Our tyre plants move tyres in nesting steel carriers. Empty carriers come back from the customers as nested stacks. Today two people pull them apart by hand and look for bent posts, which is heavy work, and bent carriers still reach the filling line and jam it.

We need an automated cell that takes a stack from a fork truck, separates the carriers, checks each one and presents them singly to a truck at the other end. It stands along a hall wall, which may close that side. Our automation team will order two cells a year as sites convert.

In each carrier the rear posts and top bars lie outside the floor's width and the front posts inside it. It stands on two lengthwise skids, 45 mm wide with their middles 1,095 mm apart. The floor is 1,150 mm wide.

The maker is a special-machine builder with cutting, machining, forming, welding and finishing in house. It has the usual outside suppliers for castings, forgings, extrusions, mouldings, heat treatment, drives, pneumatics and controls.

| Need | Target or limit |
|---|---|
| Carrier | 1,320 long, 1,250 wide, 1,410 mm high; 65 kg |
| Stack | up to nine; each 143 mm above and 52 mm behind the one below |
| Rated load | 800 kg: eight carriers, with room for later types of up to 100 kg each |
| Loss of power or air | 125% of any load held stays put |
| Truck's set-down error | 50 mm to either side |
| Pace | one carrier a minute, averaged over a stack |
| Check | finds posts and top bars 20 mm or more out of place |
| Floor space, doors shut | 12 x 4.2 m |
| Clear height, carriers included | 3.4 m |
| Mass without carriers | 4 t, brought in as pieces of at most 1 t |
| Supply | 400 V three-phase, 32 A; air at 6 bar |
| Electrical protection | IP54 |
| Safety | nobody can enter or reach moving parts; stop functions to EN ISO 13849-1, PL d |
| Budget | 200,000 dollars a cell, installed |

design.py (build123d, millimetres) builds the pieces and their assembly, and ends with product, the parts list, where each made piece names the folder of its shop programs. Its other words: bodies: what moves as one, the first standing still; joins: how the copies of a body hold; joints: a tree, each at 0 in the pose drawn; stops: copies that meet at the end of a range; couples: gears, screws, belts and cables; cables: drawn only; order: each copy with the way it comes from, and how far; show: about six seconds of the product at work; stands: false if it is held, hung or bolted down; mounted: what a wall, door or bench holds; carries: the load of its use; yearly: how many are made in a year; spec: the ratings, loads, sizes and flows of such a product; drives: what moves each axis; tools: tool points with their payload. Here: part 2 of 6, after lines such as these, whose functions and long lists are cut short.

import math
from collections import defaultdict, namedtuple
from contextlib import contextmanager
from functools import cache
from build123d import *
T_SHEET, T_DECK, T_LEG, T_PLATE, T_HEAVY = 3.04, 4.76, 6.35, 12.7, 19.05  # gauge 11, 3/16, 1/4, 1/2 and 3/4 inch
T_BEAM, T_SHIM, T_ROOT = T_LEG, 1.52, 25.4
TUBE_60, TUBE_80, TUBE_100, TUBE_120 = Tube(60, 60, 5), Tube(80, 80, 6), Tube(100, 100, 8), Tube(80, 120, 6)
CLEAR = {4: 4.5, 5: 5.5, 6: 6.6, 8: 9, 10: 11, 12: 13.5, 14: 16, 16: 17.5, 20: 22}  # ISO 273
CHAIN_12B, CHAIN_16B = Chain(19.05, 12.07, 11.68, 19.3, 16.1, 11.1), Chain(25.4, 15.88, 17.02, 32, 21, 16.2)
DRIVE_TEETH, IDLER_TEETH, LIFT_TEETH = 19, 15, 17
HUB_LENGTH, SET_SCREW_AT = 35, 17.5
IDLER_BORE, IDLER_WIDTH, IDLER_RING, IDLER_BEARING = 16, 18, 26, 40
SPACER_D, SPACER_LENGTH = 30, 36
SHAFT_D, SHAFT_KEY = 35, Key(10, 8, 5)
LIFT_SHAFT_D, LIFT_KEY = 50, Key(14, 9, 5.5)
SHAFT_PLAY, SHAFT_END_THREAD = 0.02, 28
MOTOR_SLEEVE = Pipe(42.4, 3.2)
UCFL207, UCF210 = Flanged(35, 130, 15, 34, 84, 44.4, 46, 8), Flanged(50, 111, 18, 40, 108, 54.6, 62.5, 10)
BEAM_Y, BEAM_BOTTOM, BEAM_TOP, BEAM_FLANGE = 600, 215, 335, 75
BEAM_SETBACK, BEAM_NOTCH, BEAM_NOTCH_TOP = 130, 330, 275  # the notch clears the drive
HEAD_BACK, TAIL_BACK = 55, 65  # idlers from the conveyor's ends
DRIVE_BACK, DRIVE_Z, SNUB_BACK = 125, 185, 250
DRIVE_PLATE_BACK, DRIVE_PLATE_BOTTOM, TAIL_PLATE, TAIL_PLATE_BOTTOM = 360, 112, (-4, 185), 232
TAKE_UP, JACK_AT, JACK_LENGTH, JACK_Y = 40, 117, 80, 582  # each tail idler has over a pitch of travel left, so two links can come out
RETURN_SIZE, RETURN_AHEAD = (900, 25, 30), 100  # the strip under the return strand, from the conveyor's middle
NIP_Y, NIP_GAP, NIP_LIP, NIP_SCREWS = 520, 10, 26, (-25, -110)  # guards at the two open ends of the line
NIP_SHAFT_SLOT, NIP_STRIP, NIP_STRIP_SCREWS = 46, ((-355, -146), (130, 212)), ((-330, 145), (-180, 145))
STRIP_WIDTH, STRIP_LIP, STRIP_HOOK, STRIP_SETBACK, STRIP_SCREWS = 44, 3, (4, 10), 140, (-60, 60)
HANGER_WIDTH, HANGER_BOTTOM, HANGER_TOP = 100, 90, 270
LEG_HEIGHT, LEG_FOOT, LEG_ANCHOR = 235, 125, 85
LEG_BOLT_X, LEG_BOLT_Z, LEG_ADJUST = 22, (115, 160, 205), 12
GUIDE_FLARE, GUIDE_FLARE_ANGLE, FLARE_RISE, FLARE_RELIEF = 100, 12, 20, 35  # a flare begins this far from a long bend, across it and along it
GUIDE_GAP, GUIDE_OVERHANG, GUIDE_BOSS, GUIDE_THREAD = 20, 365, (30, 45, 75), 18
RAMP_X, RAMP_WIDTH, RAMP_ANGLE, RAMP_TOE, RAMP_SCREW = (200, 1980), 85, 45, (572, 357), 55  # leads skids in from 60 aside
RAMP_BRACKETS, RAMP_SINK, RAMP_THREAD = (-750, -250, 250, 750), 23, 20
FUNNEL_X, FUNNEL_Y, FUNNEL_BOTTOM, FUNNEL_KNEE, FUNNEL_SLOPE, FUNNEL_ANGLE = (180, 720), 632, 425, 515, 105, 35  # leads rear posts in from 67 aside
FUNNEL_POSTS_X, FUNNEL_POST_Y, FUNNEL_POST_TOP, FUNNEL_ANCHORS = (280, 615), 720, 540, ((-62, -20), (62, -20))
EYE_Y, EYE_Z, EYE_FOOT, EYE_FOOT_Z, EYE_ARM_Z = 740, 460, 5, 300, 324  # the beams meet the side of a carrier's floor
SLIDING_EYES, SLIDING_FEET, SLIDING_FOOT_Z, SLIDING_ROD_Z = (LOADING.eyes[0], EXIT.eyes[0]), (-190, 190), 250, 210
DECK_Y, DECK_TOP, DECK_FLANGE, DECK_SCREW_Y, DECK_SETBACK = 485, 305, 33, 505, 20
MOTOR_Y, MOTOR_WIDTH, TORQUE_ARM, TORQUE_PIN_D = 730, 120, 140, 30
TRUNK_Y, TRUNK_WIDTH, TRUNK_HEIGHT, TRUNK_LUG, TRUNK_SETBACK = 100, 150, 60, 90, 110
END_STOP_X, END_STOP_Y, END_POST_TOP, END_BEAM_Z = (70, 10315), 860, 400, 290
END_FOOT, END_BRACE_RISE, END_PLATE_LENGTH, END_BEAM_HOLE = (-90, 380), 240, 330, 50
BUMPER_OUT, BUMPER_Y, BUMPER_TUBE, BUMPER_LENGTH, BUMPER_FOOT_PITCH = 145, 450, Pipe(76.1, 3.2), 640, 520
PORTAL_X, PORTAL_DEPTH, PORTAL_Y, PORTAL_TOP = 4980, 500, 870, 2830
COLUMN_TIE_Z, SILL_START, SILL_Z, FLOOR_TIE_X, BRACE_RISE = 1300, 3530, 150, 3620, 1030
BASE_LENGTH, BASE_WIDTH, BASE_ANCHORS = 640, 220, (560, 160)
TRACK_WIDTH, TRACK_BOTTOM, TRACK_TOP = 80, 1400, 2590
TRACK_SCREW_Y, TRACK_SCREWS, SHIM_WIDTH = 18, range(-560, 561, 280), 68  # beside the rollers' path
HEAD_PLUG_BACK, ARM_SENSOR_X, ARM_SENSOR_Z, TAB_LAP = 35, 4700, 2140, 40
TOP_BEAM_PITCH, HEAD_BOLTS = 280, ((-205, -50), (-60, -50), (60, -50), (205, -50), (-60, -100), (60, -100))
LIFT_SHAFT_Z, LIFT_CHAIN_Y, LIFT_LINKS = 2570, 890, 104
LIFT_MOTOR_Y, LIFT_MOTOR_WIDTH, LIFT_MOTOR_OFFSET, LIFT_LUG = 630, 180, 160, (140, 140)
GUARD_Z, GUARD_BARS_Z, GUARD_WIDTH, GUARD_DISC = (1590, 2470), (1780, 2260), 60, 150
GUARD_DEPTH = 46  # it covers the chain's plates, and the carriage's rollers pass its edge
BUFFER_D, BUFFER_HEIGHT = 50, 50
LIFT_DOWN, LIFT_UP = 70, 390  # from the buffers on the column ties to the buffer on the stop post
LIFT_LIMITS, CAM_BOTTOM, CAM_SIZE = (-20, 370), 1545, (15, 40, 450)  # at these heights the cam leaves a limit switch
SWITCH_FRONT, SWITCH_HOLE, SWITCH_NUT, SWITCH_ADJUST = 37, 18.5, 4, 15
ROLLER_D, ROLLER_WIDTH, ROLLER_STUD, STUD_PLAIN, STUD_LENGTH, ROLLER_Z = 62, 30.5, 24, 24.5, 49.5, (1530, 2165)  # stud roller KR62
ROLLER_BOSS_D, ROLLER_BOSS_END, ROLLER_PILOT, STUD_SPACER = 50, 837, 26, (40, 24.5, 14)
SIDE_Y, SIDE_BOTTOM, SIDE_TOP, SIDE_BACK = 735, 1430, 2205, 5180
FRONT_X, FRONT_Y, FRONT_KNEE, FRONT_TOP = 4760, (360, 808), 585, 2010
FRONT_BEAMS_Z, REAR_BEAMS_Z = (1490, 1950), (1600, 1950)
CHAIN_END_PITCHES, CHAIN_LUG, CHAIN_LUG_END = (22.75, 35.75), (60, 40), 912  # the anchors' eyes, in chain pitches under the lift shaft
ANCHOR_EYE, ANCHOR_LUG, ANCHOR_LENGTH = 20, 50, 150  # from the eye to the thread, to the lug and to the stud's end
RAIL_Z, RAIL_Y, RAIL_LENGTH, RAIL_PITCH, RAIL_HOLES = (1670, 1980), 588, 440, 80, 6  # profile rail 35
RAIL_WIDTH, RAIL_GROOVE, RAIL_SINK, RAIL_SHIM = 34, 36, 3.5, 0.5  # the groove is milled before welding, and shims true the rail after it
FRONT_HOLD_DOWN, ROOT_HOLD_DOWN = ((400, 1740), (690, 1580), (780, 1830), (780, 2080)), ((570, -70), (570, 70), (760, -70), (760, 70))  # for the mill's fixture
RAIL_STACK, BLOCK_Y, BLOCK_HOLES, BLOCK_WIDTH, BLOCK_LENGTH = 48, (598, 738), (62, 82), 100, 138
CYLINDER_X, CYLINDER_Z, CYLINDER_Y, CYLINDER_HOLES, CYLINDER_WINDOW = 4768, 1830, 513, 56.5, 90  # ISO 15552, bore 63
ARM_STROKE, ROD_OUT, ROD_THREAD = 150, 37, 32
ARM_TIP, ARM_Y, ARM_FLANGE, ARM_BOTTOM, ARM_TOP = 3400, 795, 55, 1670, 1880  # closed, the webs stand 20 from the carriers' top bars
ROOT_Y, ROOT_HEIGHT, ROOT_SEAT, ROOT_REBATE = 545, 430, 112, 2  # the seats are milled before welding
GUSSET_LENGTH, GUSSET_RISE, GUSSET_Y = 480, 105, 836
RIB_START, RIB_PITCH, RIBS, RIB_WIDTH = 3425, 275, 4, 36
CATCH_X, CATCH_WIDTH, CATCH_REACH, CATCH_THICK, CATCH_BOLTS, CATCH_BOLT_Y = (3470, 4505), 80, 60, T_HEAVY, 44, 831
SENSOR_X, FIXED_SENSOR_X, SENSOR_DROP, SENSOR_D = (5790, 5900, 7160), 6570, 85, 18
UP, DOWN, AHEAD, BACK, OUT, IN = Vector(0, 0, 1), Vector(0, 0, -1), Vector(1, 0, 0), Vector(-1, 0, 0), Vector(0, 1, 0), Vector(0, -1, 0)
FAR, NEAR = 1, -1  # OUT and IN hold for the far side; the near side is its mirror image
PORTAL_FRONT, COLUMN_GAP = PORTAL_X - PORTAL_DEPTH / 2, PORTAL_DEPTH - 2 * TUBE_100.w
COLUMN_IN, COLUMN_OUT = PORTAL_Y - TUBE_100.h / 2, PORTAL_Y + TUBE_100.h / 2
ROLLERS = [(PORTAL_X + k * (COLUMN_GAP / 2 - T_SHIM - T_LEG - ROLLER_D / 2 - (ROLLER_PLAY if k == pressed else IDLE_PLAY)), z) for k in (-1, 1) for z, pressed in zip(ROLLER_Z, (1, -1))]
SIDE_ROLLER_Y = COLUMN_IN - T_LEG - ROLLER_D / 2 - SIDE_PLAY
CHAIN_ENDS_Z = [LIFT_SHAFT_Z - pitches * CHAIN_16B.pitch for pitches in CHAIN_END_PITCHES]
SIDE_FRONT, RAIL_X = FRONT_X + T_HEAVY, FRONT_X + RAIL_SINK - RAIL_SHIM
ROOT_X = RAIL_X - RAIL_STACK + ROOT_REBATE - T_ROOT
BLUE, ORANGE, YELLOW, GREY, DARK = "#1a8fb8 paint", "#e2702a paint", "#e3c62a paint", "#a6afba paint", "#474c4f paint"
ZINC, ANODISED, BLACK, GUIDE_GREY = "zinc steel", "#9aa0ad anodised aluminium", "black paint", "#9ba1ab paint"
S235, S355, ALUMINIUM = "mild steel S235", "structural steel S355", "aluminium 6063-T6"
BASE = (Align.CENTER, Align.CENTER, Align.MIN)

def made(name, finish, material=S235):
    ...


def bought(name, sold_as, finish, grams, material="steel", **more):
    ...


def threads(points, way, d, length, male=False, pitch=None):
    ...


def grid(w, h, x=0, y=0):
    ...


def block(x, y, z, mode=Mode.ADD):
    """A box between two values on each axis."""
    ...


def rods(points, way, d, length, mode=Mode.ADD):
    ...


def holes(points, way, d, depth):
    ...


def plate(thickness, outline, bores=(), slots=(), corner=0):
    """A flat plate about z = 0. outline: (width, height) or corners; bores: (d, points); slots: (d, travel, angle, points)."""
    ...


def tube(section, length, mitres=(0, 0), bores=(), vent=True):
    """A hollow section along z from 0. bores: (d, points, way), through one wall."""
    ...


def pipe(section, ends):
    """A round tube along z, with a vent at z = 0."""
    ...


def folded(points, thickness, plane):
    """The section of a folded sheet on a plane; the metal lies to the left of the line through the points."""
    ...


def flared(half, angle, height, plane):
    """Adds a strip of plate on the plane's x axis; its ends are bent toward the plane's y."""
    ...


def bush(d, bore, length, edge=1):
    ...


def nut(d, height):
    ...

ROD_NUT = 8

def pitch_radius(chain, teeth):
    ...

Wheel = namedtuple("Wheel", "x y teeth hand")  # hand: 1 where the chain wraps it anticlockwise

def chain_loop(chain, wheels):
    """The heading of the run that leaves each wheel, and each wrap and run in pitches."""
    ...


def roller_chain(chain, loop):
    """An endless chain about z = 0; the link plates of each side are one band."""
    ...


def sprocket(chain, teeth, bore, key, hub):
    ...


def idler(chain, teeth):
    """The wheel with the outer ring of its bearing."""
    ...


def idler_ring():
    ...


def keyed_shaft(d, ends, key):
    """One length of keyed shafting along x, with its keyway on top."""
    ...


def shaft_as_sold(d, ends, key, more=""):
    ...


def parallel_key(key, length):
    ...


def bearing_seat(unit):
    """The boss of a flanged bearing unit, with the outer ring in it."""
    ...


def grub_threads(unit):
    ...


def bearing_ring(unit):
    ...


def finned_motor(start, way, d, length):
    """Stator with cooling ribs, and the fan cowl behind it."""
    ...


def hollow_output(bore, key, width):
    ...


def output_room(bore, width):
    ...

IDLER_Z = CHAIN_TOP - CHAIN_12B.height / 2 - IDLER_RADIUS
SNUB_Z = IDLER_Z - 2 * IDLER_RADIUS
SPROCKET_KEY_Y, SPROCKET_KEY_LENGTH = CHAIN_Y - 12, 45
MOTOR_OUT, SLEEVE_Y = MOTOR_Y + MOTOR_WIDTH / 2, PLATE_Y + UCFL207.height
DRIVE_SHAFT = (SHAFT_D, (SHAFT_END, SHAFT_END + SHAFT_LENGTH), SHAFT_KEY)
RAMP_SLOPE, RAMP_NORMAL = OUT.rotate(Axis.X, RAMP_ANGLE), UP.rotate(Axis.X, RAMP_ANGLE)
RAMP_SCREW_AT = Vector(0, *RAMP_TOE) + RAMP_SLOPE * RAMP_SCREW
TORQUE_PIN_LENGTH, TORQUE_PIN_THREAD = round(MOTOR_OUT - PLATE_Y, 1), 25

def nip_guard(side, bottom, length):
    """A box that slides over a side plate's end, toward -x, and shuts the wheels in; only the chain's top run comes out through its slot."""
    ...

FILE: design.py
@made("Conveyor tie", BLUE)
def make_conveyor_tie():
    top = TUBE_60.h / 2
    return tube(TUBE_60, 2 * BEAM_Y, vent=False, bores=[(5, [(0, top, BEAM_Y + y) for y in (-DECK_SCREW_Y, TRUNK_Y + TRUNK_LUG, DECK_SCREW_Y)], IN)])


@made("Leg hanger", BLUE)
def make_leg_hanger():
    w = HANGER_WIDTH / 2
    return plate(T_PLATE, [(-w, HANGER_BOTTOM), (w, HANGER_BOTTOM), (w, HANGER_TOP), (-w, HANGER_TOP)], [(10, [(k * LEG_BOLT_X, z) for k in (-1, 1) for z in LEG_BOLT_Z])], corner=6)


@made("Leg", BLUE)
def make_leg():
    """An angle with slots to level the bed."""
    with BuildPart() as part:
        extrude(folded([(0, LEG_HEIGHT), (0, 0), (LEG_FOOT, 0)], T_LEG, Plane.YZ.offset(-HANGER_WIDTH / 2)), amount=HANGER_WIDTH, dir=AHEAD)
        with BuildSketch(Plane.XZ):
            with Locations(*[(k * LEG_BOLT_X, z) for k in (-1, 1) for z in LEG_BOLT_Z]):
                SlotCenterToCenter(2 * LEG_ADJUST, CLEAR[10], rotation=90)
        extrude(amount=-T_LEG, mode=Mode.SUBTRACT)
        holes([(0, LEG_ANCHOR, 0)], UP, CLEAR[12], T_LEG)
    return part.part


NIP_THREAD = 12


def guard_threads(end, way):
    """In a side plate's top edge, from its end."""
    holes([(end + way * x, BEAM_TOP, 0) for x in NIP_SCREWS], IN, 5, NIP_THREAD)


@made("Drive plate", BLUE, S355)
def make_drive_plate():
    """From the conveyor's end; the shaft enters its slot from below, and the nose takes the torque pin."""
    back, bottom, nose, slot = -DRIVE_PLATE_BACK, DRIVE_PLATE_BOTTOM, TORQUE_ARM - DRIVE_BACK + 25, SHAFT_D / 2 + 3
    outline = [(back, BEAM_TOP), (back, bottom), (-DRIVE_BACK - slot, bottom), (-DRIVE_BACK - slot, DRIVE_Z + slot), (-DRIVE_BACK + slot, DRIVE_Z + slot),
               (-DRIVE_BACK + slot, bottom), (0, bottom), (nose, DRIVE_Z - 25), (nose, DRIVE_Z + 25), (0, DRIVE_Z + 60), (0, BEAM_TOP)]
    with BuildPart() as part:
        add(plate(T_PLATE, outline, [(CLEAR[16], [(-HEAD_BACK, IDLER_Z), (-SNUB_BACK, SNUB_Z)]), (CLEAR[14], [(k * UCFL207.pitch / 2 - DRIVE_BACK, DRIVE_Z) for k in (-1, 1)])], corner=8))
        guard_threads(0, 1)
    return part.part


@made("Tail plate", BLUE)
def make_tail_plate():
    start, end = TAIL_PLATE
    with BuildPart() as part:
        add(plate(T_PLATE, [(start, BEAM_TOP), (start, TAIL_PLATE_BOTTOM), (end, TAIL_PLATE_BOTTOM), (end, BEAM_TOP)], slots=[(CLEAR[16], TAKE_UP, 0, [(TAIL_BACK, IDLER_Z)])], corner=8))
        guard_threads(start, -1)
    return part.part


@made("Head guard far", GUIDE_GREY)
def make_head_guard_far():
    return nip_guard(FAR, DRIVE_PLATE_BOTTOM, -NIP_STRIP[0][0])


@made("Head guard near", GUIDE_GREY)
def make_head_guard_near():
    return nip_guard(NEAR, DRIVE_PLATE_BOTTOM, -NIP_STRIP[0][0])


@made("Head guard strip", GUIDE_GREY)
def make_head_guard_strip():
    """Shuts the slot by which the guard has passed the shaft."""
    (left, right), (low, high) = NIP_STRIP
    return plate(T_SHEET, [(left, low), (right, low), (right, high), (left, high)], [(CLEAR[5], NIP_STRIP_SCREWS)], corner=4)


@made("Tail guard far", GUIDE_GREY)
def make_tail_guard_far():
    """It is fitted facing the other way, and so has the other hand."""
    return nip_guard(NEAR, TAIL_PLATE_BOTTOM, BEAM_SETBACK)


@made("Tail guard near", GUIDE_GREY)
def make_tail_guard_near():
    return nip_guard(FAR, TAIL_PLATE_BOTTOM, BEAM_SETBACK)


RETURN_LEAD, RETURN_THREAD = 45, 21


@made("Return strip", "#b9bcc0 plastic", "HDPE")
def make_return_strip():
    """Carries the middle of the return strand; its ends are bevelled."""
    length, width, height = RETURN_SIZE
    lead = height * math.tan(math.radians(RETURN_LEAD))
    with BuildPart() as part:
        with BuildSketch(Plane.XZ):
            Polygon((-length / 2, -height / 2), (length / 2, -height / 2), (length / 2 - lead, height / 2), (lead - length / 2, height / 2), align=None)
        extrude(amount=width / 2, both=True)
        holes([(x, 0, -height / 2) for x in STRIP_SCREWS], UP, 6, RETURN_THREAD)
    return part.part


@made("Jack block", BLUE)
def make_jack_block():
    out = BEAM_Y - JACK_Y
    return plate(T_PLATE, [(-15, -18), (out, -18), (out, 18), (-15, 18)], [(10, [(0, 0)])])


@made("Guide boss", BLUE)
def make_guide_boss():
    with BuildPart() as part:
        Box(*GUIDE_BOSS, align=BASE)
        holes([(0, 0, GUIDE_BOSS[2])], DOWN, 10, GUIDE_THREAD)
    return part.part


RAMP_HOLES = [(x, RAMP_SCREW - RAMP_WIDTH / 2) for x in RAMP_BRACKETS]


@made("Loading ramp", GUIDE_GREY, S355)
def make_loading_ramp():
    """A skid that is set down aside slides down it onto its chain."""
    with BuildPart() as part:
        add(plate(T_PLATE, (RAMP_X[1] - RAMP_X[0], RAMP_WIDTH), corner=6))
        with Locations(*[(*p, T_PLATE / 2) for p in RAMP_HOLES]):
            CounterSinkHole(CLEAR[10] / 2, RAMP_SINK / 2, counter_sink_angle=90)
    return part.part


@made("Ramp bracket", BLUE)
def make_ramp_bracket():
    """A wedge on the beam's web; its x is Y and its y is up."""
    seat, top = (RAMP_SCREW_AT + RAMP_SLOPE * u - RAMP_NORMAL * T_PLATE for u in (0, RAMP_WIDTH - RAMP_SCREW))
    back, low = top - RAMP_NORMAL * 20, seat - RAMP_SLOPE * ((seat.Y - BEAM_Y) / RAMP_SLOPE.Y)
    with BuildPart() as part:
        add(plate(T_HEAVY, [(BEAM_Y, BEAM_BOTTOM + 25), (BEAM_Y + 25, BEAM_BOTTOM + 25), (back.Y, back.Z), (top.Y, top.Z), (low.Y, low.Z)]))
        holes([(seat.Y, seat.Z, 0)], Vector(-RAMP_NORMAL.Y, -RAMP_NORMAL.Z, 0), 10, RAMP_THREAD)
    return part.part


FUNNEL_LEAN = UP.rotate(Axis.X, -FUNNEL_ANGLE)


@made("Funnel plate", GUIDE_GREY, S355)
def make_funnel_plate():
    """Leads the stack's rear posts in, from above and from the open end; its upright face lies on y = 0."""
    half, knee = (FUNNEL_X[1] - FUNNEL_X[0]) / 2, Vector(0, 0, FUNNEL_KNEE)
    top = knee + FUNNEL_LEAN * FUNNEL_SLOPE
    with BuildPart() as part:
        section = folded([(top.Y, top.Z), (0, FUNNEL_KNEE), (0, FUNNEL_BOTTOM)], T_LEG, Plane.YZ.offset(FLARE_RELIEF - half))
        extrude(section, amount=2 * (half - FLARE_RELIEF), dir=AHEAD)
        flared(half, FUNNEL_ANGLE, FUNNEL_SLOPE - FLARE_RISE, Plane(knee + FUNNEL_LEAN * FLARE_RISE, x_dir=AHEAD, z_dir=FUNNEL_LEAN))
    return part.part


@made("Funnel rib", GUIDE_GREY)
def make_funnel_rib():
    """Between the plate and a post; its x is Y and its y is up, and its corner is cut clear of the bend."""
    front, back, angle = FUNNEL_Y + T_LEG, FUNNEL_POST_Y - TUBE_80.h / 2, math.radians(FUNNEL_ANGLE)
    knee = FUNNEL_KNEE - T_LEG * math.tan(angle / 2)
    return plate(T_PLATE, [(front, FUNNEL_BOTTOM), (back, FUNNEL_BOTTOM), (back, knee + (back - front) / math.tan(angle)), (front + 8 * FUNNEL_LEAN.Y, knee + 8 * FUNNEL_LEAN.Z), (front, knee - 8)])


@made("Funnel post", BLUE)
def make_funnel_post():
    return tube(TUBE_80, FUNNEL_POST_TOP - T_PLATE)


@made("Funnel foot", BLUE)
def make_funnel_foot():
    return plate(T_PLATE, [(-85, -60), (85, -60), (85, 85), (-85, 85)], [(CLEAR[12], FUNNEL_ANCHORS)], corner=8)


@made("Idler spacer", ZINC, "free-cutting steel 11SMnPb30")
def make_idler_spacer():
    return bush(SPACER_D, 16.5, SPACER_LENGTH)


@made("Torque pin", BLUE, S355)
def make_torque_pin():
    with BuildPart() as part:
        Cylinder(TORQUE_PIN_D / 2, TORQUE_PIN_LENGTH, align=BASE)
        chamfer(part.edges().filter_by(GeomType.CIRCLE), 1)
        holes([(0, 0, TORQUE_PIN_LENGTH)], DOWN, 12, TORQUE_PIN_THREAD)
        holes([(0, 0, TORQUE_PIN_LENGTH)], DOWN, 10.2, TORQUE_PIN_THREAD + 6)
    return part.part


@bought("Drive shaft", *shaft_as_sold(*DRIVE_SHAFT, ", centre thread DIN 332 D M12"), threads=threads([(DRIVE_SHAFT[1][0], 0, 0)], AHEAD, 12, SHAFT_END_THREAD))
def make_drive_shaft():
    with BuildPart() as part:
        add(keyed_shaft(*DRIVE_SHAFT))
        holes([(DRIVE_SHAFT[1][0], 0, 0)], AHEAD, 12, SHAFT_END_THREAD)
    return part.part


@made("Gearmotor sleeve", ZINC)
def make_gearmotor_sleeve():
    """Lies against the bearing; the gearmotor's hollow shaft is kept between this and the end washer."""
    length = MOTOR_OUT - MOTOR_WIDTH - SLEEVE_Y
    with BuildPart() as part:
        Cylinder(MOTOR_SLEEVE.d / 2, length, align=BASE)
        holes([(0, 0, 0)], UP, MOTOR_SLEEVE.d - 2 * MOTOR_SLEEVE.wall, length)
    return part.part


@bought("Sprocket key", "parallel key DIN6885 B 10 x 8 x 45, steel C45", "steel", 28)
def make_sprocket_key():
    return parallel_key(SHAFT_KEY, SPROCKET_KEY_LENGTH)


@bought("Gearmotor key", f"parallel key DIN6885 B 10 x 8 x {MOTOR_WIDTH}, steel C45", "steel", 75)
def make_gearmotor_key():
    return parallel_key(SHAFT_KEY, MOTOR_WIDTH)


@bought("Drive sprocket", "sprocket 12B-1, 19 teeth, hardened, bore 35, keyway 10", "steel", 1400, "steel C45", threads=threads([(37.5, 0, SET_SCREW_AT)], BACK, 8, 17))
def make_drive_sprocket():
    return sprocket(CHAIN_12B, DRIVE_TEETH, SHAFT_D, SHAFT_KEY, 75)


IDLER_12B = "idler sprocket 12B-1, 15 teeth, with sealed ball bearing, bore 16"


@bought("Idler sprocket", IDLER_12B, "steel", 430)
def make_idler_sprocket():
    return idler(CHAIN_12B, IDLER_TEETH)


@bought("Idler bearing ring", IDLER_12B, "bright steel", 50, "bearing steel 100Cr6")
def make_idler_bearing_ring():
    return idler_ring()


OVAL_UNIT = "two-bolt flange bearing UCFL207, bore 35, sealed, locked by two grub screws"


@bought("Shaft bearing housing", OVAL_UNIT, "#23403f paint", 1030, "cast iron")
def make_shaft_bearing_housing():
    ears = [(k * UCFL207.pitch / 2, 0) for k in (-1, 1)]
    with BuildPart() as part:
        with BuildSketch():
            Polygon((-73, -13), (-22, -39), (22, -39), (73, -13), (73, 13), (22, 39), (-22, 39), (-73, 13), align=None)
            with Locations(*ears):
                Circle(15.5)
            Circle(45)
        extrude(amount=UCFL207.flange)
        bearing_seat(UCFL207)
        holes([(*ear, 0) for ear in ears], UP, CLEAR[14], UCFL207.flange)
    return part.part


@bought("Shaft bearing ring", OVAL_UNIT, "bright steel", 220, "bearing steel 100Cr6", threads=grub_threads(UCFL207))
def make_shaft_bearing_ring():
    return bearing_ring(UCFL207)


BEVEL_MOTOR = "helical-bevel gear motor 400 V 0.75 kW, 43:1, 33 rpm, 200 N m, hollow shaft 35, with rubber-bushed torque arm"


@bought("Conveyor gearmotor", BEVEL_MOTOR, DARK, 23000, "cast iron")
def make_conveyor_gearmotor():
    w = MOTOR_WIDTH / 2
    with BuildPart() as part:
        with BuildSketch(Plane.XY.offset(-w)):
            with Locations((-15, 10)):
                RectangleRounded(180, 170, 30)
        extrude(amount=MOTOR_WIDTH)
        rods([(-105, 5, 0)], BACK, 120, 45)
        finned_motor((-150, 5, 0), BACK, 150, 310)
        block((-300, -190), (60, 125), (-50, 50))  # terminal box
        with BuildSketch(Plane.XY.offset(w)):  # torque arm
            Polygon((0, -52), (TORQUE_ARM, -20), (TORQUE_ARM, 20), (0, 52), align=None)
            Circle(55)
            with Locations((TORQUE_ARM, 0)):
                Circle(22)
                Circle(CLEAR[12] / 2, mode=Mode.SUBTRACT)
            Polygon((62, -20), (112, -8), (112, 8), (62, 20), align=None, mode=Mode.SUBTRACT)
            Circle(32, mode=Mode.SUBTRACT)
        extrude(amount=8)
        output_room(SHAFT_D, MOTOR_WIDTH)
    return part.part


@bought("Conveyor gearmotor output", BEVEL_MOTOR, "steel", 2500)
def make_conveyor_gearmotor_output():
    return hollow_output(SHAFT_D, SHAFT_KEY, MOTOR_WIDTH)


EYE_OUT, EYE_PLUG = EYE_Y - BEAM_Y, (EYE_Y + 18, EYE_Z - 20)


def eye_mount(feet, foot_z, arm_z):
    """Rods and cross clamps, on feet that are screwed to the beam's web at y = 0."""
    for x in feet:
        block((x - 15, x + 15), (0, EYE_FOOT), (min(foot_z, arm_z) - 15, max(foot_z, arm_z) + 12))
        rods([(x, 0, arm_z)], OUT, 12, EYE_OUT)
        holes([(x, 0, foot_z)], OUT, CLEAR[6], EYE_FOOT)
    for x in {0, *feet}:
        block((x - 12, x + 12), (EYE_OUT - 12, EYE_OUT + 12), (arm_z - 11, arm_z + 11))
    rods([(0, EYE_OUT, arm_z)], UP, 12, EYE_Z - arm_z)


def eye_case():
    block((-35, 35), (EYE_OUT - 15, EYE_OUT + 30), (EYE_PLUG[1], EYE_Z + 20))


@bought("Photo eye", "retro-reflective photo-eye 24 V PNP, M12 plug, on a rod mount", "#2a6a96 plastic", 420, "ABS")
def make_photo_eye():
    with BuildPart() as part:
        eye_mount([0], EYE_FOOT_Z, EYE_ARM_Z)
        eye_case()
    return part.part


@bought("Sliding photo eye", "retro-reflective photo-eye 24 V PNP, M12 plug, clamped on a rod 470 long", "#2a6a96 plastic", 1100, "ABS")
def make_sliding_photo_eye():
    with BuildPart() as part:
        eye_mount(SLIDING_FEET, SLIDING_FOOT_Z, SLIDING_ROD_Z)
        rods([(SLIDING_FEET[0] - 45, EYE_OUT, SLIDING_ROD_Z)], AHEAD, 12, 2 * SLIDING_FEET[1] + 90)
        eye_case()
    return part.part


@bought("Reflector", "reflector 50 x 50 on a rod mount", "dark grey plastic", 340, "ABS")
def make_reflector():
    with BuildPart() as part:
        eye_mount([0], EYE_FOOT_Z, EYE_ARM_Z)
        block((-25, 25), (EYE_OUT - 12, EYE_OUT - 2), (EYE_Z - 25, EYE_Z + 25))
    return part.part


# ---- End stops and bumpers

@made("End stop foot", BLUE)
def make_end_stop_foot():
    return plate(T_LEG, [(END_FOOT[0], -50), (END_FOOT[1], -50), (END_FOOT[1], 50), (END_FOOT[0], 50)], [(CLEAR[12], [(END_FOOT[0] + 22, 0), (END_FOOT[1] - 22, 0)])], corner=8)


@made("End stop post", BLUE)
def make_end_stop_post():
    return tube(TUBE_80, END_POST_TOP - T_LEG)


@made("End stop beam", BLUE)
def make_end_stop_beam():
    length = 2 * END_STOP_Y - TUBE_80.w
    return tube(TUBE_120, length, vent=False, bores=[(END_BEAM_HOLE, [(k * TUBE_120.w / 2, 0, length / 2)], BACK * k) for k in (-1, 1)])


@made("End stop brace", BLUE)
def make_end_stop_brace():
    return tube(TUBE_60, END_BRACE_RISE * math.sqrt(2), (45, -45))


@made("End stop plate", BLUE)
def make_end_stop_plate():
    rise = END_POST_TOP - END_BEAM_Z - TUBE_120.h / 2
    return plate(T_PLATE, [(0, 0), (END_PLATE_LENGTH + rise, 0), (END_PLATE_LENGTH + rise, 10), (END_PLATE_LENGTH, rise), (0, rise)])


@made("Cap 80", BLUE)
def make_cap_80():
    return plate(T_SHEET, (TUBE_80.w - 4, TUBE_80.h - 4), corner=2 * TUBE_80.wall - 2)


BUMPER = "#f2ee1e paint"


@made("Bumper tube", BUMPER)
def make_bumper_tube():
    return pipe(BUMPER_TUBE, (-BUMPER_LENGTH / 2, BUMPER_LENGTH / 2))


@bought("Bumper dome", "butt-weld cap EN 10253, 76.1 x 3.2", BUMPER, 220, S235)
def make_bumper_dome():
    with BuildPart() as part:
        Sphere(BUMPER_TUBE.d / 2, arc_size1=0, align=BASE)
        Sphere(BUMPER_TUBE.d / 2 - BUMPER_TUBE.wall, mode=Mode.SUBTRACT)
    return part.part


BUMPER_ANCHOR = 70


@made("Bumper foot", BUMPER)
def make_bumper_foot():
    return plate(T_LEG, [(-BUMPER_ANCHOR - 25, -35), (35, -35), (35, 35), (-BUMPER_ANCHOR - 25, 35)], [(CLEAR[12], [(-BUMPER_ANCHOR, 0)])], corner=12)


# ======================================================================================================================
# Portal
# ======================================================================================================================

HEAD_BOTTOM = PORTAL_TOP - TUBE_100.h
BEARING_PLATE_Y = COLUMN_IN - T_HEAVY
TOP_BEAM_END, TOP_BEAM_Z = BEARING_PLATE_Y - T_PLATE, PORTAL_TOP - TUBE_80.h / 2
LIFT_RADIUS = pitch_radius(CHAIN_16B, LIFT_TEETH)
LIFT_CENTRES = (LIFT_LINKS - LIFT_TEETH) * CHAIN_16B.pitch / 2
LIFT_LOOP = chain_loop(CHAIN_16B, [Wheel(0, 0, LIFT_TEETH, -1), Wheel(0, -LIFT_CENTRES, LIFT_TEETH, -1)])
LIFT_SHAFT_END = LIFT_CHAIN_Y - CHAIN_16B.tooth / 2 + HUB_LENGTH
LIFT_SHAFT = (LIFT_SHAFT_D, (-LIFT_SHAFT_END, LIFT_SHAFT_END), LIFT_KEY)
STRAND_X, LIFT_IDLER_Z, IDLER_BRACKET_Y = PORTAL_X - LIFT_RADIUS, LIFT_SHAFT_Z - LIFT_CENTRES, LIFT_CHAIN_Y - IDLER_WIDTH / 2 - SPACER_LENGTH - T_PLATE
SWEPT_Z = [z + way * (1.5 + math.ceil(travel / CHAIN_16B.pitch)) * CHAIN_16B.pitch for z, way, travel in zip(CHAIN_ENDS_Z, (1, -1), (LIFT_UP, LIFT_DOWN))]
TRACK_Z, TRACK_LENGTH = (TRACK_BOTTOM + TRACK_TOP) / 2, TRACK_TOP - TRACK_BOTTOM
SHELF_TOP, SHELF_BUFFER_Y = SIDE_BOTTOM - LIFT_DOWN - BUFFER_HEIGHT, SIDE_Y + T_HEAVY / 2
STOP_POST_END = FRONT_BEAMS_Z[1] + TUBE_80.h / 2 + LIFT_UP + BUFFER_HEIGHT
FLOOR_TIE_END, FLOOR_TIE_BOLTS = COLUMN_IN - 2 * T_PLATE, [(-62, 0), (62, 0)]
GUARD_BOLT_X = COLUMN_GAP / 2 + 30
SIDE_EDGE = (SIDE_BOTTOM + 100, SIDE_TOP - 190)  # the side plate's rear edge, which carries the cam
LIMIT_X, LIMIT_Z = PORTAL_FRONT + PORTAL_DEPTH + T_LEG, (CAM_BOTTOM + CAM_SIZE[2] + LIFT_LIMITS[0], CAM_BOTTOM + LIFT_LIMITS[1])
CHAIN_SWITCH_Z = LIFT_IDLER_Z - LIFT_RADIUS


@made("Column base", BLUE)
def make_column_base():
    return plate(T_HEAVY, (BASE_LENGTH, BASE_WIDTH), [(CLEAR[20], grid(*BASE_ANCHORS))], corner=15)


@made("Upright", BLUE)
def make_upright():
    """Its +x face looks into the column, and has a row of threads for the track in either hand; the guard is screwed to a y face."""
    x = TUBE_100.w / 2 + COLUMN_GAP / 2 - GUARD_BOLT_X
    guard = [(8, [(x, k * TUBE_100.h / 2, z - T_HEAVY) for z in GUARD_BARS_Z], IN * k) for k in (-1, 1)]
    track = (8, [(TUBE_100.w / 2, k * TRACK_SCREW_Y, TRACK_Z + z - T_HEAVY) for k in (-1, 1) for z in TRACK_SCREWS], BACK)
    return tube(TUBE_100, HEAD_BOTTOM - T_HEAVY, vent=False, bores=[*guard, track])


@made("Column head", BLUE)
def make_column_head():
    """Two threads in its top take lifting eyes, and are plugged with bolts."""
    return tube(TUBE_100, PORTAL_DEPTH, bores=[(12, [(-TUBE_100.w / 2, 0, z) for z in (HEAD_PLUG_BACK, PORTAL_DEPTH - HEAD_PLUG_BACK)], AHEAD)])


@made("Column tie", BLUE)
def make_column_tie():
    return tube(TUBE_100, COLUMN_GAP)


@made("Sill", BLUE)
def make_sill():
    return tube(TUBE_100, PORTAL_FRONT - SILL_START)


@made("Brace", BLUE)
def make_brace():
    return tube(TUBE_80, BRACE_RISE * math.sqrt(2), (45, -45))


@made("Cap 100", BLUE)
def make_cap_100():
    return plate(T_SHEET, (TUBE_100.w - 4, TUBE_100.h - 4), corner=2 * TUBE_100.wall - 2)


TRACK_HOLES = [(CLEAR[8], [(TRACK_SCREW_Y, z) for z in TRACK_SCREWS])]


@made("Roller track", "#a9b1ba steel", "wear steel 450 HB")
def make_roller_track():
    """Screwed to the welded column, on shims that set it plumb and give the rollers their play."""
    return plate(T_LEG, (TRACK_WIDTH, TRACK_LENGTH), TRACK_HOLES, corner=3)


@made("Track shim", ZINC, "galvanised steel DX51D")
def make_track_shim():
    """Drawn at its usual thickness; the fitter takes from none to twice this."""
    return plate(T_SHIM, (SHIM_WIDTH, TRACK_LENGTH), TRACK_HOLES, corner=3)


@made("Side track", "#a9b1ba steel", "wear steel 450 HB")
def make_side_track():
    """Welded on warm; its face stays bare."""
    return plate(T_LEG, (TRACK_WIDTH, TRACK_LENGTH), corner=3)


@made("Bearing plate", BLUE)
def make_bearing_plate():
    """From the portal's top; its tongue hangs between the rollers' paths."""
    wide, narrow, step, shaft = PORTAL_DEPTH / 2 - 10, 75, -190, LIFT_SHAFT_Z - PORTAL_TOP
    outline = [(-wide, -10), (-wide, step), (-narrow, step), (-narrow, shaft - 85), (narrow, shaft - 85), (narrow, step), (wide, step), (wide, -10)]
    return plate(T_HEAVY, outline, [(65, [(0, shaft)]), (14, grid(UCF210.pitch, UCF210.pitch, y=shaft)), (12, HEAD_BOLTS)], corner=10)


@made("Idler bracket", BLUE)
def make_idler_bracket():
    """Stands on the column tie, and holds the idler and the switch that watches the chain under it."""
    foot = COLUMN_TIE_Z + TUBE_100.h / 2
    outline = [(-70, foot), (70, foot), (32, LIFT_IDLER_Z + 40), (-32, LIFT_IDLER_Z + 40)]
    return plate(T_PLATE, outline, [(CLEAR[16], [(0, LIFT_IDLER_Z)]), (SWITCH_HOLE, [(0, CHAIN_SWITCH_Z)])])


@made("Buffer shelf", BLUE)
def make_buffer_shelf():
    reach = COLUMN_IN - SHELF_BUFFER_Y
    return plate(T_HEAVY, [(-40, -35), (40, -35), (80, reach), (-80, reach)], [(10, [(0, 0)])])


@made("Sill pad", BLUE)
def make_sill_pad():
    return plate(T_PLATE, (165, 80), [(12, FLOOR_TIE_BOLTS)], corner=6)


@made("Floor tie", BLUE)
def make_floor_tie():
    return tube(TUBE_80, 2 * FLOOR_TIE_END)


@made("Floor tie flange", BLUE)
def make_floor_tie_flange():
    return plate(T_PLATE, (165, 96), [(CLEAR[12], FLOOR_TIE_BOLTS)], corner=6)


@made("Top beam", BLUE, S355)
def make_top_beam():
    return tube(TUBE_80, 2 * TOP_BEAM_END)


@made("Top beam flange", BLUE)
def make_top_beam_flange():
    w = PORTAL_DEPTH / 2 - 20
    return plate(T_PLATE, [(-w, -130), (w, -130), (w, 0), (-w, 0)], [(CLEAR[12], HEAD_BOLTS)], corner=6)


@made("Stop post", BLUE)
def make_stop_post():
    return tube(TUBE_80, PORTAL_TOP - TUBE_80.h - STOP_POST_END - T_HEAVY)


@made("Stop post cap", BLUE)
def make_stop_post_cap():
    return plate(T_HEAVY, (TUBE_80.w, TUBE_80.h), [(10, [(0, 0)])], corner=8)


@made("Torque lug", BLUE)
def make_torque_lug():
    rise = PORTAL_TOP - TUBE_80.h - LIFT_SHAFT_Z - LIFT_LUG[1]
    return plate(T_PLATE, [(-32, -25), (32, -25), (32, rise), (-32, rise)], [(CLEAR[16], [(0, 0)])])

@bought("Buffer", "rubber buffer 50 x 50 with M10 stud", "black rubber", 160, "rubber NR", threads=threads([(0, 0, 0)], DOWN, 10, 28, male=True))
def make_buffer():
    with BuildPart() as part:
        Cylinder(BUFFER_D / 2, BUFFER_HEIGHT, align=BASE)
        fillet(part.edges().sort_by(Axis.Z)[-1], 4)
        rods([(0, 0, 0)], DOWN, 10, 28)
    return part.part


@bought("Lift shaft", *shaft_as_sold(*LIFT_SHAFT))
def make_lift_shaft():
    return keyed_shaft(*LIFT_SHAFT)


@bought("Lift sprocket key", "parallel key DIN6885 B 14 x 9 x 35, steel C45", "steel", 35)
def make_lift_sprocket_key():
    return parallel_key(LIFT_KEY, HUB_LENGTH)


@bought("Lift gearmotor key", f"parallel key DIN6885 B 14 x 9 x {LIFT_MOTOR_WIDTH}, steel C45", "steel", 178)
def make_lift_gearmotor_key():
    return parallel_key(LIFT_KEY, LIFT_MOTOR_WIDTH)


COLLAR_D, COLLAR_WIDTH = 80, 18


@bought("Set collar", "set collar DIN 705 A 50", "blackened steel", 430, threads=threads([(COLLAR_D / 2, 0, COLLAR_WIDTH / 2)], BACK, 10, (COLLAR_D - LIFT_SHAFT_D) / 2))
def make_set_collar():
    """One on each side keeps the gearmotor and its key in place."""
    with BuildPart() as part:
        add(bush(COLLAR_D, LIFT_SHAFT_D, COLLAR_WIDTH))
        holes([(0, 0, COLLAR_WIDTH / 2)], AHEAD, 10, COLLAR_D)
    return part.part


@bought("Lift sprocket", "sprocket 16B-1, 17 teeth, hardened, bore 50, keyway 14", "steel", 2300, "steel C45", threads=threads([(45, 0, SET_SCREW_AT)], BACK, 8, 17))
def make_lift_sprocket():
    return sprocket(CHAIN_16B, LIFT_TEETH, LIFT_SHAFT_D, LIFT_KEY, 90)


IDLER_16B = "idler sprocket 16B-1, 17 teeth, with sealed ball bearing, bore 16"


@bought("Lift idler sprocket", IDLER_16B, "steel", 1700)
def make_lift_idler_sprocket():
    return idler(CHAIN_16B, LIFT_TEETH)


@bought("Lift idler bearing ring", IDLER_16B, "bright steel", 50, "bearing steel 100Cr6")
def make_lift_idler_bearing_ring():
    return idler_ring()


LIFT_CHAIN, LIFT_PITCHES = "#6f6aa8 steel", round(LIFT_LINKS - CHAIN_END_PITCHES[1] + CHAIN_END_PITCHES[0]) - 2


@bought("Lift chain", f"roller chain 16B-1, simplex, {LIFT_PITCHES} pitches, 60 kN", LIFT_CHAIN, 6100)
def make_lift_chain():
    """Runs from the upper anchor over the sprocket and round the idler to the lower one. The two ends that run in and out with the carriage are drawn round."""
    with BuildPart() as part:
        add(roller_chain(CHAIN_16B, LIFT_LOOP))
        block((-2 * LIFT_RADIUS, 0), [z - LIFT_SHAFT_Z for z in SWEPT_Z], (-CHAIN_16B.outer, CHAIN_16B.outer), Mode.SUBTRACT)
    return part.part


@bought("Chain anchor", "chain anchor bolt M16 x 150 for roller chain 16B-1, class 8.8, with its connecting link, 60 kN", "blackened steel", 370,
        threads=threads([(0, 0, -ANCHOR_EYE)], DOWN, 16, ANCHOR_LENGTH - ANCHOR_EYE, male=True))
def make_chain_anchor():
    """The eye lies at the origin, and the chain leaves along z."""
    chain, eye = CHAIN_16B, 25.4  # as wide as an inner link
    with BuildPart() as part:
        with BuildSketch(Plane.XZ.offset(eye / 2)):
            with Locations((0, chain.pitch / 2)):
                SlotCenterToCenter(chain.pitch, chain.height, rotation=90)
        extrude(amount=(chain.outer - eye) / 2)
        mirror(about=Plane.XZ)
        rods([(0, -eye / 2, 0), (0, -eye / 2, chain.pitch)], OUT, chain.height + 1, eye)
        block((-chain.height / 2 - 0.5, chain.height / 2 + 0.5), (-eye / 2, eye / 2), (-ANCHOR_EYE, 0))
        rods([(0, 0, -ANCHOR_EYE)], DOWN, 16, ANCHOR_LENGTH - ANCHOR_EYE)
    return part.part


SQUARE_UNIT = "four-bolt flange bearing UCF210, bore 50, sealed, locked by two grub screws"


@bought("Lift bearing housing", SQUARE_UNIT, "#23403f paint", 2100, "cast iron")
def make_lift_bearing_housing():
    with BuildPart() as part:
        with BuildSketch():
            RectangleRounded(143, 143, 16)
        extrude(amount=UCF210.flange)
        bearing_seat(UCF210)
        holes([(*p, 0) for p in grid(UCF210.pitch, UCF210.pitch)], UP, CLEAR[14], UCF210.flange)
    return part.part


@bought("Lift bearing ring", SQUARE_UNIT, "bright steel", 350, "bearing steel 100Cr6", threads=grub_threads(UCF210))
def make_lift_bearing_ring():
    return bearing_ring(UCF210)


LIFT_MOTOR = "parallel-shaft gear motor 400 V 3 kW, 52:1, 28 rpm, 980 N m, hollow shaft 50, with rubber-bushed torque lug, 55 N m spring brake and absolute encoder"
LIFT_LUG_THICK = 30


@bought("Lift gearmotor", LIFT_MOTOR, DARK, 78000, "cast iron")
def make_lift_gearmotor():
    w = LIFT_MOTOR_WIDTH / 2
    with BuildPart() as part:
        with BuildSketch(Plane.XY.offset(-w)):
            with Locations((LIFT_MOTOR_OFFSET / 2, 0)):
                RectangleRounded(LIFT_MOTOR_OFFSET + 220, 220, 70)
        extrude(amount=LIFT_MOTOR_WIDTH)
        finned_motor((LIFT_MOTOR_OFFSET, 0, w), UP, 200, 330)
        rods([(LIFT_MOTOR_OFFSET, 0, w + 330)], UP, 70, 30)  # encoder, behind the brake and fan
        block((LIFT_MOTOR_OFFSET + 80, LIFT_MOTOR_OFFSET + 150), (-55, 55), (w + 30, w + 160))  # terminal box
        block((LIFT_LUG[0] - 30, LIFT_LUG[0] + 30), (100, LIFT_LUG[1] + 28), (-LIFT_LUG_THICK / 2, LIFT_LUG_THICK / 2))
        holes([(*LIFT_LUG, -w)], UP, CLEAR[16], LIFT_MOTOR_WIDTH)
        output_room(LIFT_SHAFT_D, LIFT_MOTOR_WIDTH)
    return part.part


@bought("Lift gearmotor output", LIFT_MOTOR, "steel", 7000)
def make_lift_gearmotor_output():
    return hollow_output(LIFT_SHAFT_D, LIFT_KEY, LIFT_MOTOR_WIDTH)


@made("Chain guard", BLUE)
def make_chain_guard():
    """A channel over the return strand; its back lies on y = 0."""
    w = GUARD_WIDTH / 2
    with BuildPart() as part:
        extrude(folded([(w, -GUARD_DEPTH), (w, 0), (-w, 0), (-w, -GUARD_DEPTH)], T_SHEET, Plane.XY), amount=GUARD_Z[1] - GUARD_Z[0], dir=UP)
    return part.part


@made("Guard bar", BLUE)
def make_guard_bar():
    return plate(T_LEG, (2 * GUARD_BOLT_X + 30, 40), [(CLEAR[8], [(-GUARD_BOLT_X, 0), (GUARD_BOLT_X, 0)])], corner=5)


@made("Guard disc", BLUE)
def make_guard_disc():
    """Covers the sprocket; its tail laps on the chain guard."""
    tail = GUARD_Z[1] - 80 - LIFT_SHAFT_Z
    with BuildPart() as part:
        with BuildSketch(Plane.XY.offset(-T_LEG / 2)):
            Circle(GUARD_DISC / 2)
            Polygon((LIFT_RADIUS - 22, tail), (LIFT_RADIUS + 22, tail), (LIFT_RADIUS + 22, -70), (LIFT_RADIUS - 10, 0), (LIFT_RADIUS - 22, 0), align=None)
        extrude(amount=T_LEG)
    return part.part


@made("Switch bracket", BLUE)
def make_switch_bracket():
    """Laps on the upright's rear face; each limit switch is set for height in its slot."""
    reach, travel = COLUMN_IN + 40 - SHELF_BUFFER_Y, LIMIT_Z[0] - LIMIT_Z[1] + 2 * SWITCH_ADJUST
    h = travel / 2 + 25
    return plate(T_LEG, [(-25, -h), (reach, -h), (reach, h), (-25, h)], slots=[(SWITCH_HOLE, travel, 90, [(0, 0)])], corner=5)


@made("Sensor tab", BLUE)
def make_sensor_tab():
    """Laps on the upright's outer face, which keeps the open arm out of the sensor's blind zone."""
    reach = PORTAL_FRONT + TAB_LAP - ARM_SENSOR_X
    return plate(T_LEG, [(-20, -20), (reach, -20), (reach, 20), (-20, 20)], [(SENSOR_D, [(0, 0)])])


BARREL_LENGTH, SENSOR_FRONT = 74, 25  # with the plug


def barrel_sensor(front):
    """An M18 barrel with its lock nut on z = 0, the face at z = -front, and an M12 plug behind."""
    with BuildPart() as part:
        rods([(0, 0, -front)], UP, SENSOR_D, 60)
        with BuildSketch():
            RegularPolygon(12, 6, major_radius=False)
        extrude(amount=4)
        rods([(0, 0, -front)], UP, 12, BARREL_LENGTH)
    return part.part


@bought("Limit switch", "fail-safe inductive proximity sensor M18 x 1, 24 V, two OSSD outputs, on while it faces steel at 1 to 8 mm, M12 plug", "nickel", 90, "brass",
        threads=threads([(0, 0, 0)], DOWN, SENSOR_D, SWITCH_FRONT, True, 1))
def make_limit_switch():
    return barrel_sensor(SWITCH_FRONT)


@bought("Switch nut", "thin nut M18 x 1 for a sensor barrel", "nickel", 8, "brass", threads=threads([(0, 0, 0)], UP, SENSOR_D, SWITCH_NUT, pitch=1))
def make_switch_nut():
    return nut(SENSOR_D, SWITCH_NUT)


# ======================================================================================================================
# Carriage and arms
# ======================================================================================================================

SIDE_OUT = SIDE_Y + T_HEAVY
RAIL_SCREWS = [(k - (RAIL_HOLES - 1) / 2) * RAIL_PITCH for k in range(RAIL_HOLES)]
ROOT_Z = sum(RAIL_Z) / 2
BLOCK_SCREWS = [p for y in BLOCK_Y for z in RAIL_Z for p in grid(*BLOCK_HOLES, y, z - ROOT_Z)]
LUG_Y = CYLINDER_Y + ROD_OUT + ARM_STROKE + ROD_NUT
ARM_LENGTH, ARM_HEIGHT = ROOT_X - ARM_TIP, ARM_TOP - ARM_BOTTOM
GUSSET_SLOPE = math.atan2(GUSSET_RISE, GUSSET_LENGTH)
RIB_RISE = ARM_HEIGHT - 2 * T_LEG - 26  # clear of the bends
CATCH_TOP = ARM_BOTTOM - T_PLATE


@made("Carriage side", ORANGE, S355)
def make_carriage_side():
    """From the portal's middle; the scallop clears the lift shaft, and a bolt through each small hole holds a roller boss for welding."""
    front, back = SIDE_FRONT - PORTAL_X, SIDE_BACK - PORTAL_X
    outline = [(front, SIDE_BOTTOM), (back - 50, SIDE_BOTTOM), (back, SIDE_EDGE[0]), (back, SIDE_EDGE[1]), (150, SIDE_TOP), (80, SIDE_TOP), (40, SIDE_TOP - 110), (-40, SIDE_TOP - 110), (-80, SIDE_TOP), (front, SIDE_TOP)]
    return plate(T_HEAVY, outline, [(60, [(40, CYLINDER_Z + 65), (40, CYLINDER_Z - 135)]), (ROLLER_STUD + 0.2, [(x - PORTAL_X, z) for x, z in ROLLERS])], corner=20)


@made("Carriage beam", ORANGE, S355)
def make_carriage_beam():
    return tube(TUBE_80, 2 * SIDE_Y)


GROOVES_Z = [z + (RAIL_GROOVE - RAIL_WIDTH) / 2 for z in RAIL_Z]


def carriage_front(side):
    """Carries the side rollers, and the rails in two grooves; the cylinder lies in its window. Its x is Y and its y is up.

    One rail lies on its groove's lower shoulder, and the other is set parallel to it.
    """
    (inner, outer), low = FRONT_Y, FRONT_BEAMS_Z[0] - TUBE_80.h / 2
    window = (CYLINDER_Z - CYLINDER_WINDOW / 2, CYLINDER_Z + CYLINDER_WINDOW / 2)
    outline = [(FRONT_KNEE, low), (outer, low), (outer, SIDE_TOP), (SIDE_Y, SIDE_TOP), (SIDE_Y - 40, FRONT_TOP), (inner, FRONT_TOP), (inner, window[1]), (SIDE_Y, window[1]),
               (SIDE_Y, window[0]), (inner, window[0]), (inner, RAIL_Z[0] - 45), (FRONT_KNEE, low + 110)]
    with BuildPart() as part:
        add(plate(T_HEAVY, outline, [(8, [(RAIL_Y + y, z) for y in RAIL_SCREWS for z in RAIL_Z]), (ROLLER_STUD, [(SIDE_ROLLER_Y, z) for z in ROLLER_Z]), (CLEAR[6], FRONT_HOLD_DOWN)], corner=6))
        for z in GROOVES_Z:
            block(FRONT_Y, (z - RAIL_GROOVE / 2, z + RAIL_GROOVE / 2), (-side * T_HEAVY / 2, side * (RAIL_SINK - T_HEAVY / 2)), Mode.SUBTRACT)
    return part.part


@made("Carriage front far", ORANGE, S355)
def make_carriage_front_far():
    return carriage_front(FAR)


@made("Carriage front near", ORANGE, S355)
def make_carriage_front_near():
    return carriage_front(NEAR)


@made("Cylinder bracket", ORANGE, S355)
def make_cylinder_bracket():
    """A rib between the front beams that backs the lower rail; its nose reaches through the window."""
    back, nose = SIDE_FRONT - CYLINDER_X, CYLINDER_WINDOW / 2 - 1
    low, high = FRONT_BEAMS_Z[0] + TUBE_80.h / 2 - CYLINDER_Z, FRONT_BEAMS_Z[1] - TUBE_80.h / 2 - CYLINDER_Z
    outline = [(-42, -nose), (back, -nose), (back, low), (back + TUBE_80.w, low), (back + TUBE_80.w, high), (back, high), (back, nose), (-42, nose)]
    return plate(T_PLATE, outline, [(45.5, [(0, 0)]), (CLEAR[8], grid(CYLINDER_HOLES, CYLINDER_HOLES))])


@made("Roller boss", ORANGE, S355)
def make_roller_boss():
    """Bored for the stud's plain shank."""
    return bush(ROLLER_BOSS_D, ROLLER_STUD, ROLLER_BOSS_END - SIDE_OUT)


@made("Stud spacer", ZINC, "free-cutting steel 11SMnPb30")
def make_stud_spacer():
    return bush(*STUD_SPACER)


@made("Chain lug", ORANGE, S355)
def make_chain_lug():
    """A chain anchor passes through it between two nuts: the upper ones level the carriage, and the lower ones tension the chains."""
    with BuildPart() as part:
        Box(*CHAIN_LUG, round(CHAIN_LUG_END - SIDE_OUT), align=BASE)
        holes([(0, -CHAIN_LUG[1] / 2, LIFT_CHAIN_Y - SIDE_OUT)], OUT, CLEAR[16], CHAIN_LUG[1])
    return part.part


@made("Switch cam", ORANGE)
def make_switch_cam():
    """Faces both limit switches all through the working stroke; its square ends leave them."""
    with BuildPart() as part:
        Box(*CAM_SIZE, align=BASE)
    return part.part


STUD_ROLLER = "stud-type track roller KR62-PP, 62 x 29 x 80, stud M24 x 1.5, sealed needle bearing"


@bought("Roller stud", STUD_ROLLER, "bright steel", 330, "bearing steel 100Cr6", threads=threads([(0, 0, -STUD_PLAIN)], DOWN, ROLLER_STUD, STUD_LENGTH - STUD_PLAIN, True, 1.5))
def make_roller_stud():
    with BuildPart() as part:
        rods([(0, 0, 0)], DOWN, ROLLER_STUD - SHAFT_PLAY, STUD_PLAIN)
        rods([(0, 0, -STUD_PLAIN)], DOWN, ROLLER_STUD, STUD_LENGTH - STUD_PLAIN)
        rods([(0, 0, 0)], UP, 30, ROLLER_WIDTH)
        rods([(0, 0, 0), (0, 0, ROLLER_WIDTH - 3)], UP, 42, 3)
        with BuildSketch(Plane.XY.offset(ROLLER_WIDTH)):
            RegularPolygon(7, 6, major_radius=False)
        extrude(amount=-8, mode=Mode.SUBTRACT)
    return part.part


@bought("Roller", STUD_ROLLER, "blackened steel", 460, "bearing steel 100Cr6")
def make_roller():
    with BuildPart() as part:
        rods([(0, 0, 0.6)], UP, ROLLER_D, ROLLER_WIDTH - 1.2)
        chamfer(part.edges().filter_by(GeomType.CIRCLE), 1)
        holes([(0, 0, 0)], UP, 30.06, ROLLER_WIDTH)
        holes([(0, 0, 0), (0, 0, ROLLER_WIDTH - 3.05)], UP, 42.4, 3.05)
    return part.part


RAIL_HEIGHT, RAIL_HEAD, BLOCK_FLANGE = 29, 17, 18  # RAIL_HEAD: height of the screw heads' seats


def rail_section(play=0):
    """Profile rail 35, waisted between the ball tracks."""
    w = RAIL_WIDTH / 2
    half = [(w, 0), (w, 9), (w - 4.5, 13.5), (w - 4.5, 18.5), (w, 23), (w, RAIL_HEIGHT + play)]
    return [(y + play, z) for y, z in half] + [(-y - play, z) for y, z in half[::-1]]


@bought("Arm rail", f"profile rail 35, {RAIL_LENGTH} long", "ground steel", 2770, "bearing steel 100Cr6")
def make_arm_rail():
    with BuildPart() as part:
        with BuildSketch(Plane.YZ.offset(-RAIL_LENGTH / 2)):
            Polygon(*rail_section(), align=None)
        extrude(amount=RAIL_LENGTH)
        holes([(x, 0, 0) for x in RAIL_SCREWS], UP, CLEAR[8], RAIL_HEAD)
        holes([(x, 0, RAIL_HEAD) for x in RAIL_SCREWS], UP, 14, RAIL_HEIGHT - RAIL_HEAD)
    return part.part


@bought("Rail shim", f"slotted alignment shim for M8, 35 x 30 x {RAIL_SHIM}, peelable in layers of 0.05", "stainless steel", 3, "stainless steel 304")
def make_rail_shim():
    """One at each screw sets both rails straight and in one plane. Drawn at its usual thickness; the fitter takes from none to twice this."""
    return plate(RAIL_SHIM, (35, 30), slots=[(CLEAR[8], 20, 0, [(10, 0)])], corner=3)


@bought("Rail block", "profile rail carriage 35, long flanged, 60.2 kN, 91.6 kN static, with wipers", "ground steel", 2060, "bearing steel 100Cr6",
        threads=threads([(*p, RAIL_STACK) for p in grid(*BLOCK_HOLES)], DOWN, 10, BLOCK_FLANGE))
def make_rail_block():
    with BuildPart() as part:
        block((-BLOCK_LENGTH / 2, BLOCK_LENGTH / 2), (-34, 34), (7.5, RAIL_STACK - 1))
        block((-53, 53), (-BLOCK_WIDTH / 2, BLOCK_WIDTH / 2), (RAIL_STACK - BLOCK_FLANGE, RAIL_STACK))
        with BuildSketch(Plane.YZ.offset(-BLOCK_LENGTH / 2)):
            Polygon(*rail_section(0.04), align=None)
        extrude(amount=BLOCK_LENGTH, mode=Mode.SUBTRACT)
        holes([(*p, RAIL_STACK) for p in grid(*BLOCK_HOLES)], DOWN, 10, BLOCK_FLANGE)
    return part.part


ARM_CYLINDER = f"ISO air cylinder 63 x {ARM_STROKE}, magnetic piston, 1870 N at 6 bar, with pilot check valves and two reed switches"
CYLINDER_LENGTH, CYLINDER_CAP = 121 + ARM_STROKE, 40


@bought("Arm cylinder", ARM_CYLINDER, "#596068 anodised aluminium", 1800, "aluminium", threads=threads([(*p, 0) for p in grid(CYLINDER_HOLES, CYLINDER_HOLES)], DOWN, 8, 16))
def make_arm_cylinder():
    with BuildPart() as part:
        for z, length, corner in ((0, CYLINDER_CAP, 6), (0, CYLINDER_LENGTH, 16), (CYLINDER_CAP - CYLINDER_LENGTH, CYLINDER_CAP, 6)):
            with BuildSketch(Plane.XY.offset(z)):
                RectangleRounded(75, 75, corner)
            extrude(amount=-length)
        rods([(0, 0, 0)], UP, 45, 27)
        holes([(0, 0, -CYLINDER_CAP)], DOWN, 63, CYLINDER_LENGTH - 2 * CYLINDER_CAP)
        holes([(0, 0, 27)], DOWN, 20.08, 27 + CYLINDER_CAP)
        holes([(*p, 0) for p in grid(CYLINDER_HOLES, CYLINDER_HOLES)], DOWN, 8, 16)
    return part.part


@bought("Arm cylinder rod", ARM_CYLINDER, "chrome", 800, threads=threads([(0, 0, ROD_OUT + ARM_STROKE)], UP, 16, ROD_THREAD, True, 1.5))
def make_arm_cylinder_rod():
    """Drawn right out, with the piston on the front cap."""
    with BuildPart() as part:
        rods([(0, 0, -CYLINDER_CAP)], DOWN, 62.9, CYLINDER_LENGTH - 2 * CYLINDER_CAP - ARM_STROKE)
        rods([(0, 0, -CYLINDER_CAP)], UP, 20, CYLINDER_CAP + ROD_OUT + ARM_STROKE)
        rods([(0, 0, ROD_OUT + ARM_STROKE)], UP, 16, ROD_THREAD)
    return part.part


@made("Arm root", ORANGE, S355)
def make_arm_root():
    """Its x is Y and its y is up, from between the rails; the blocks lie on the two seats in its back."""
    outer, h = ARM_Y + ARM_FLANGE + 5, ROOT_HEIGHT / 2
    with BuildPart() as part:
        add(plate(T_ROOT, [(ROOT_Y, -h), (outer, -h), (outer, h), (ROOT_Y, h)], [(CLEAR[10], BLOCK_SCREWS), (CLEAR[6], ROOT_HOLD_DOWN)], corner=8))
        for k in (-1, 1):
            block((ROOT_Y, outer), (k * (h - ROOT_SEAT), k * h), (T_ROOT / 2 - ROOT_REBATE, T_ROOT / 2), Mode.SUBTRACT)
    return part.part


@made("Arm channel", ORANGE, S355)
def make_arm_channel():
    """Along x from the tip; the web's inner face lies on y = 0."""
    h = ARM_HEIGHT / 2
    with BuildPart() as part:
        extrude(folded([(ARM_FLANGE, h), (0, h), (0, -h), (ARM_FLANGE, -h)], T_LEG, Plane.YZ), amount=ARM_LENGTH, dir=AHEAD)
    return part.part


@made("Arm tip", ORANGE, S355)
def make_arm_tip():
    return plate(T_LEG, (ARM_FLANGE, ARM_HEIGHT), corner=8)


@made("Arm rib", ORANGE, S355)
def make_arm_rib():
    return plate(T_LEG, (round(math.hypot(RIB_PITCH, RIB_RISE)) - 8, RIB_WIDTH))


@made("Arm gusset", ORANGE, S355)
def make_arm_gusset():
    toe = 3
    return plate(T_LEG, [(0, 0), (0, GUSSET_RISE), (toe / math.tan(GUSSET_SLOPE) - GUSSET_LENGTH, toe), (toe / math.tan(GUSSET_SLOPE) - GUSSET_LENGTH, 0)])


@made("Arm strap", ORANGE, S355)
def make_arm_strap():
    return plate(T_LEG, (math.hypot(GUSSET_LENGTH, GUSSET_RISE), ARM_FLANGE))


@made("Arm lug", ORANGE, S355)
def make_arm_lug():
    """A fork that drops over the piston rod, between two nuts."""
    reach = CYLINDER_X - ROOT_X - T_ROOT
    return plate(T_PLATE, [(-reach, -30), (16, -24), (16, 24), (-reach, 30)], slots=[(18.5, 40, 0, [(20, 0)])])


@made("Catch pad", ORANGE, S355)
def make_catch_pad():
    return plate(T_PLATE, (CATCH_WIDTH, 2 * (ARM_Y + ARM_FLANGE - CATCH_BOLT_Y)), [(10, [(-CATCH_BOLTS / 2, 0), (CATCH_BOLTS / 2, 0)])])


CATCH_Y, CATCH_CORNER = (ARM_Y - CATCH_REACH - CATCH_BOLT_Y, ARM_Y + ARM_FLANGE - CATCH_BOLT_Y), 20


@made("Catch", "#a9b1ba zinc steel", "alloy steel 42CrMo4")
def make_catch():
    """A ledge that goes under the carrier's top bar; its top lies on z = 0."""
    with BuildPart() as part:
        block((-CATCH_WIDTH / 2, CATCH_WIDTH / 2), CATCH_Y, (-CATCH_THICK, 0))
        fillet(part.edges().filter_by(Axis.Z).group_by(Axis.Y)[0], CATCH_CORNER)
        holes([(k * CATCH_BOLTS / 2, 0, 0) for k in (-1, 1)], DOWN, CLEAR[10], CATCH_THICK)
    return part.part
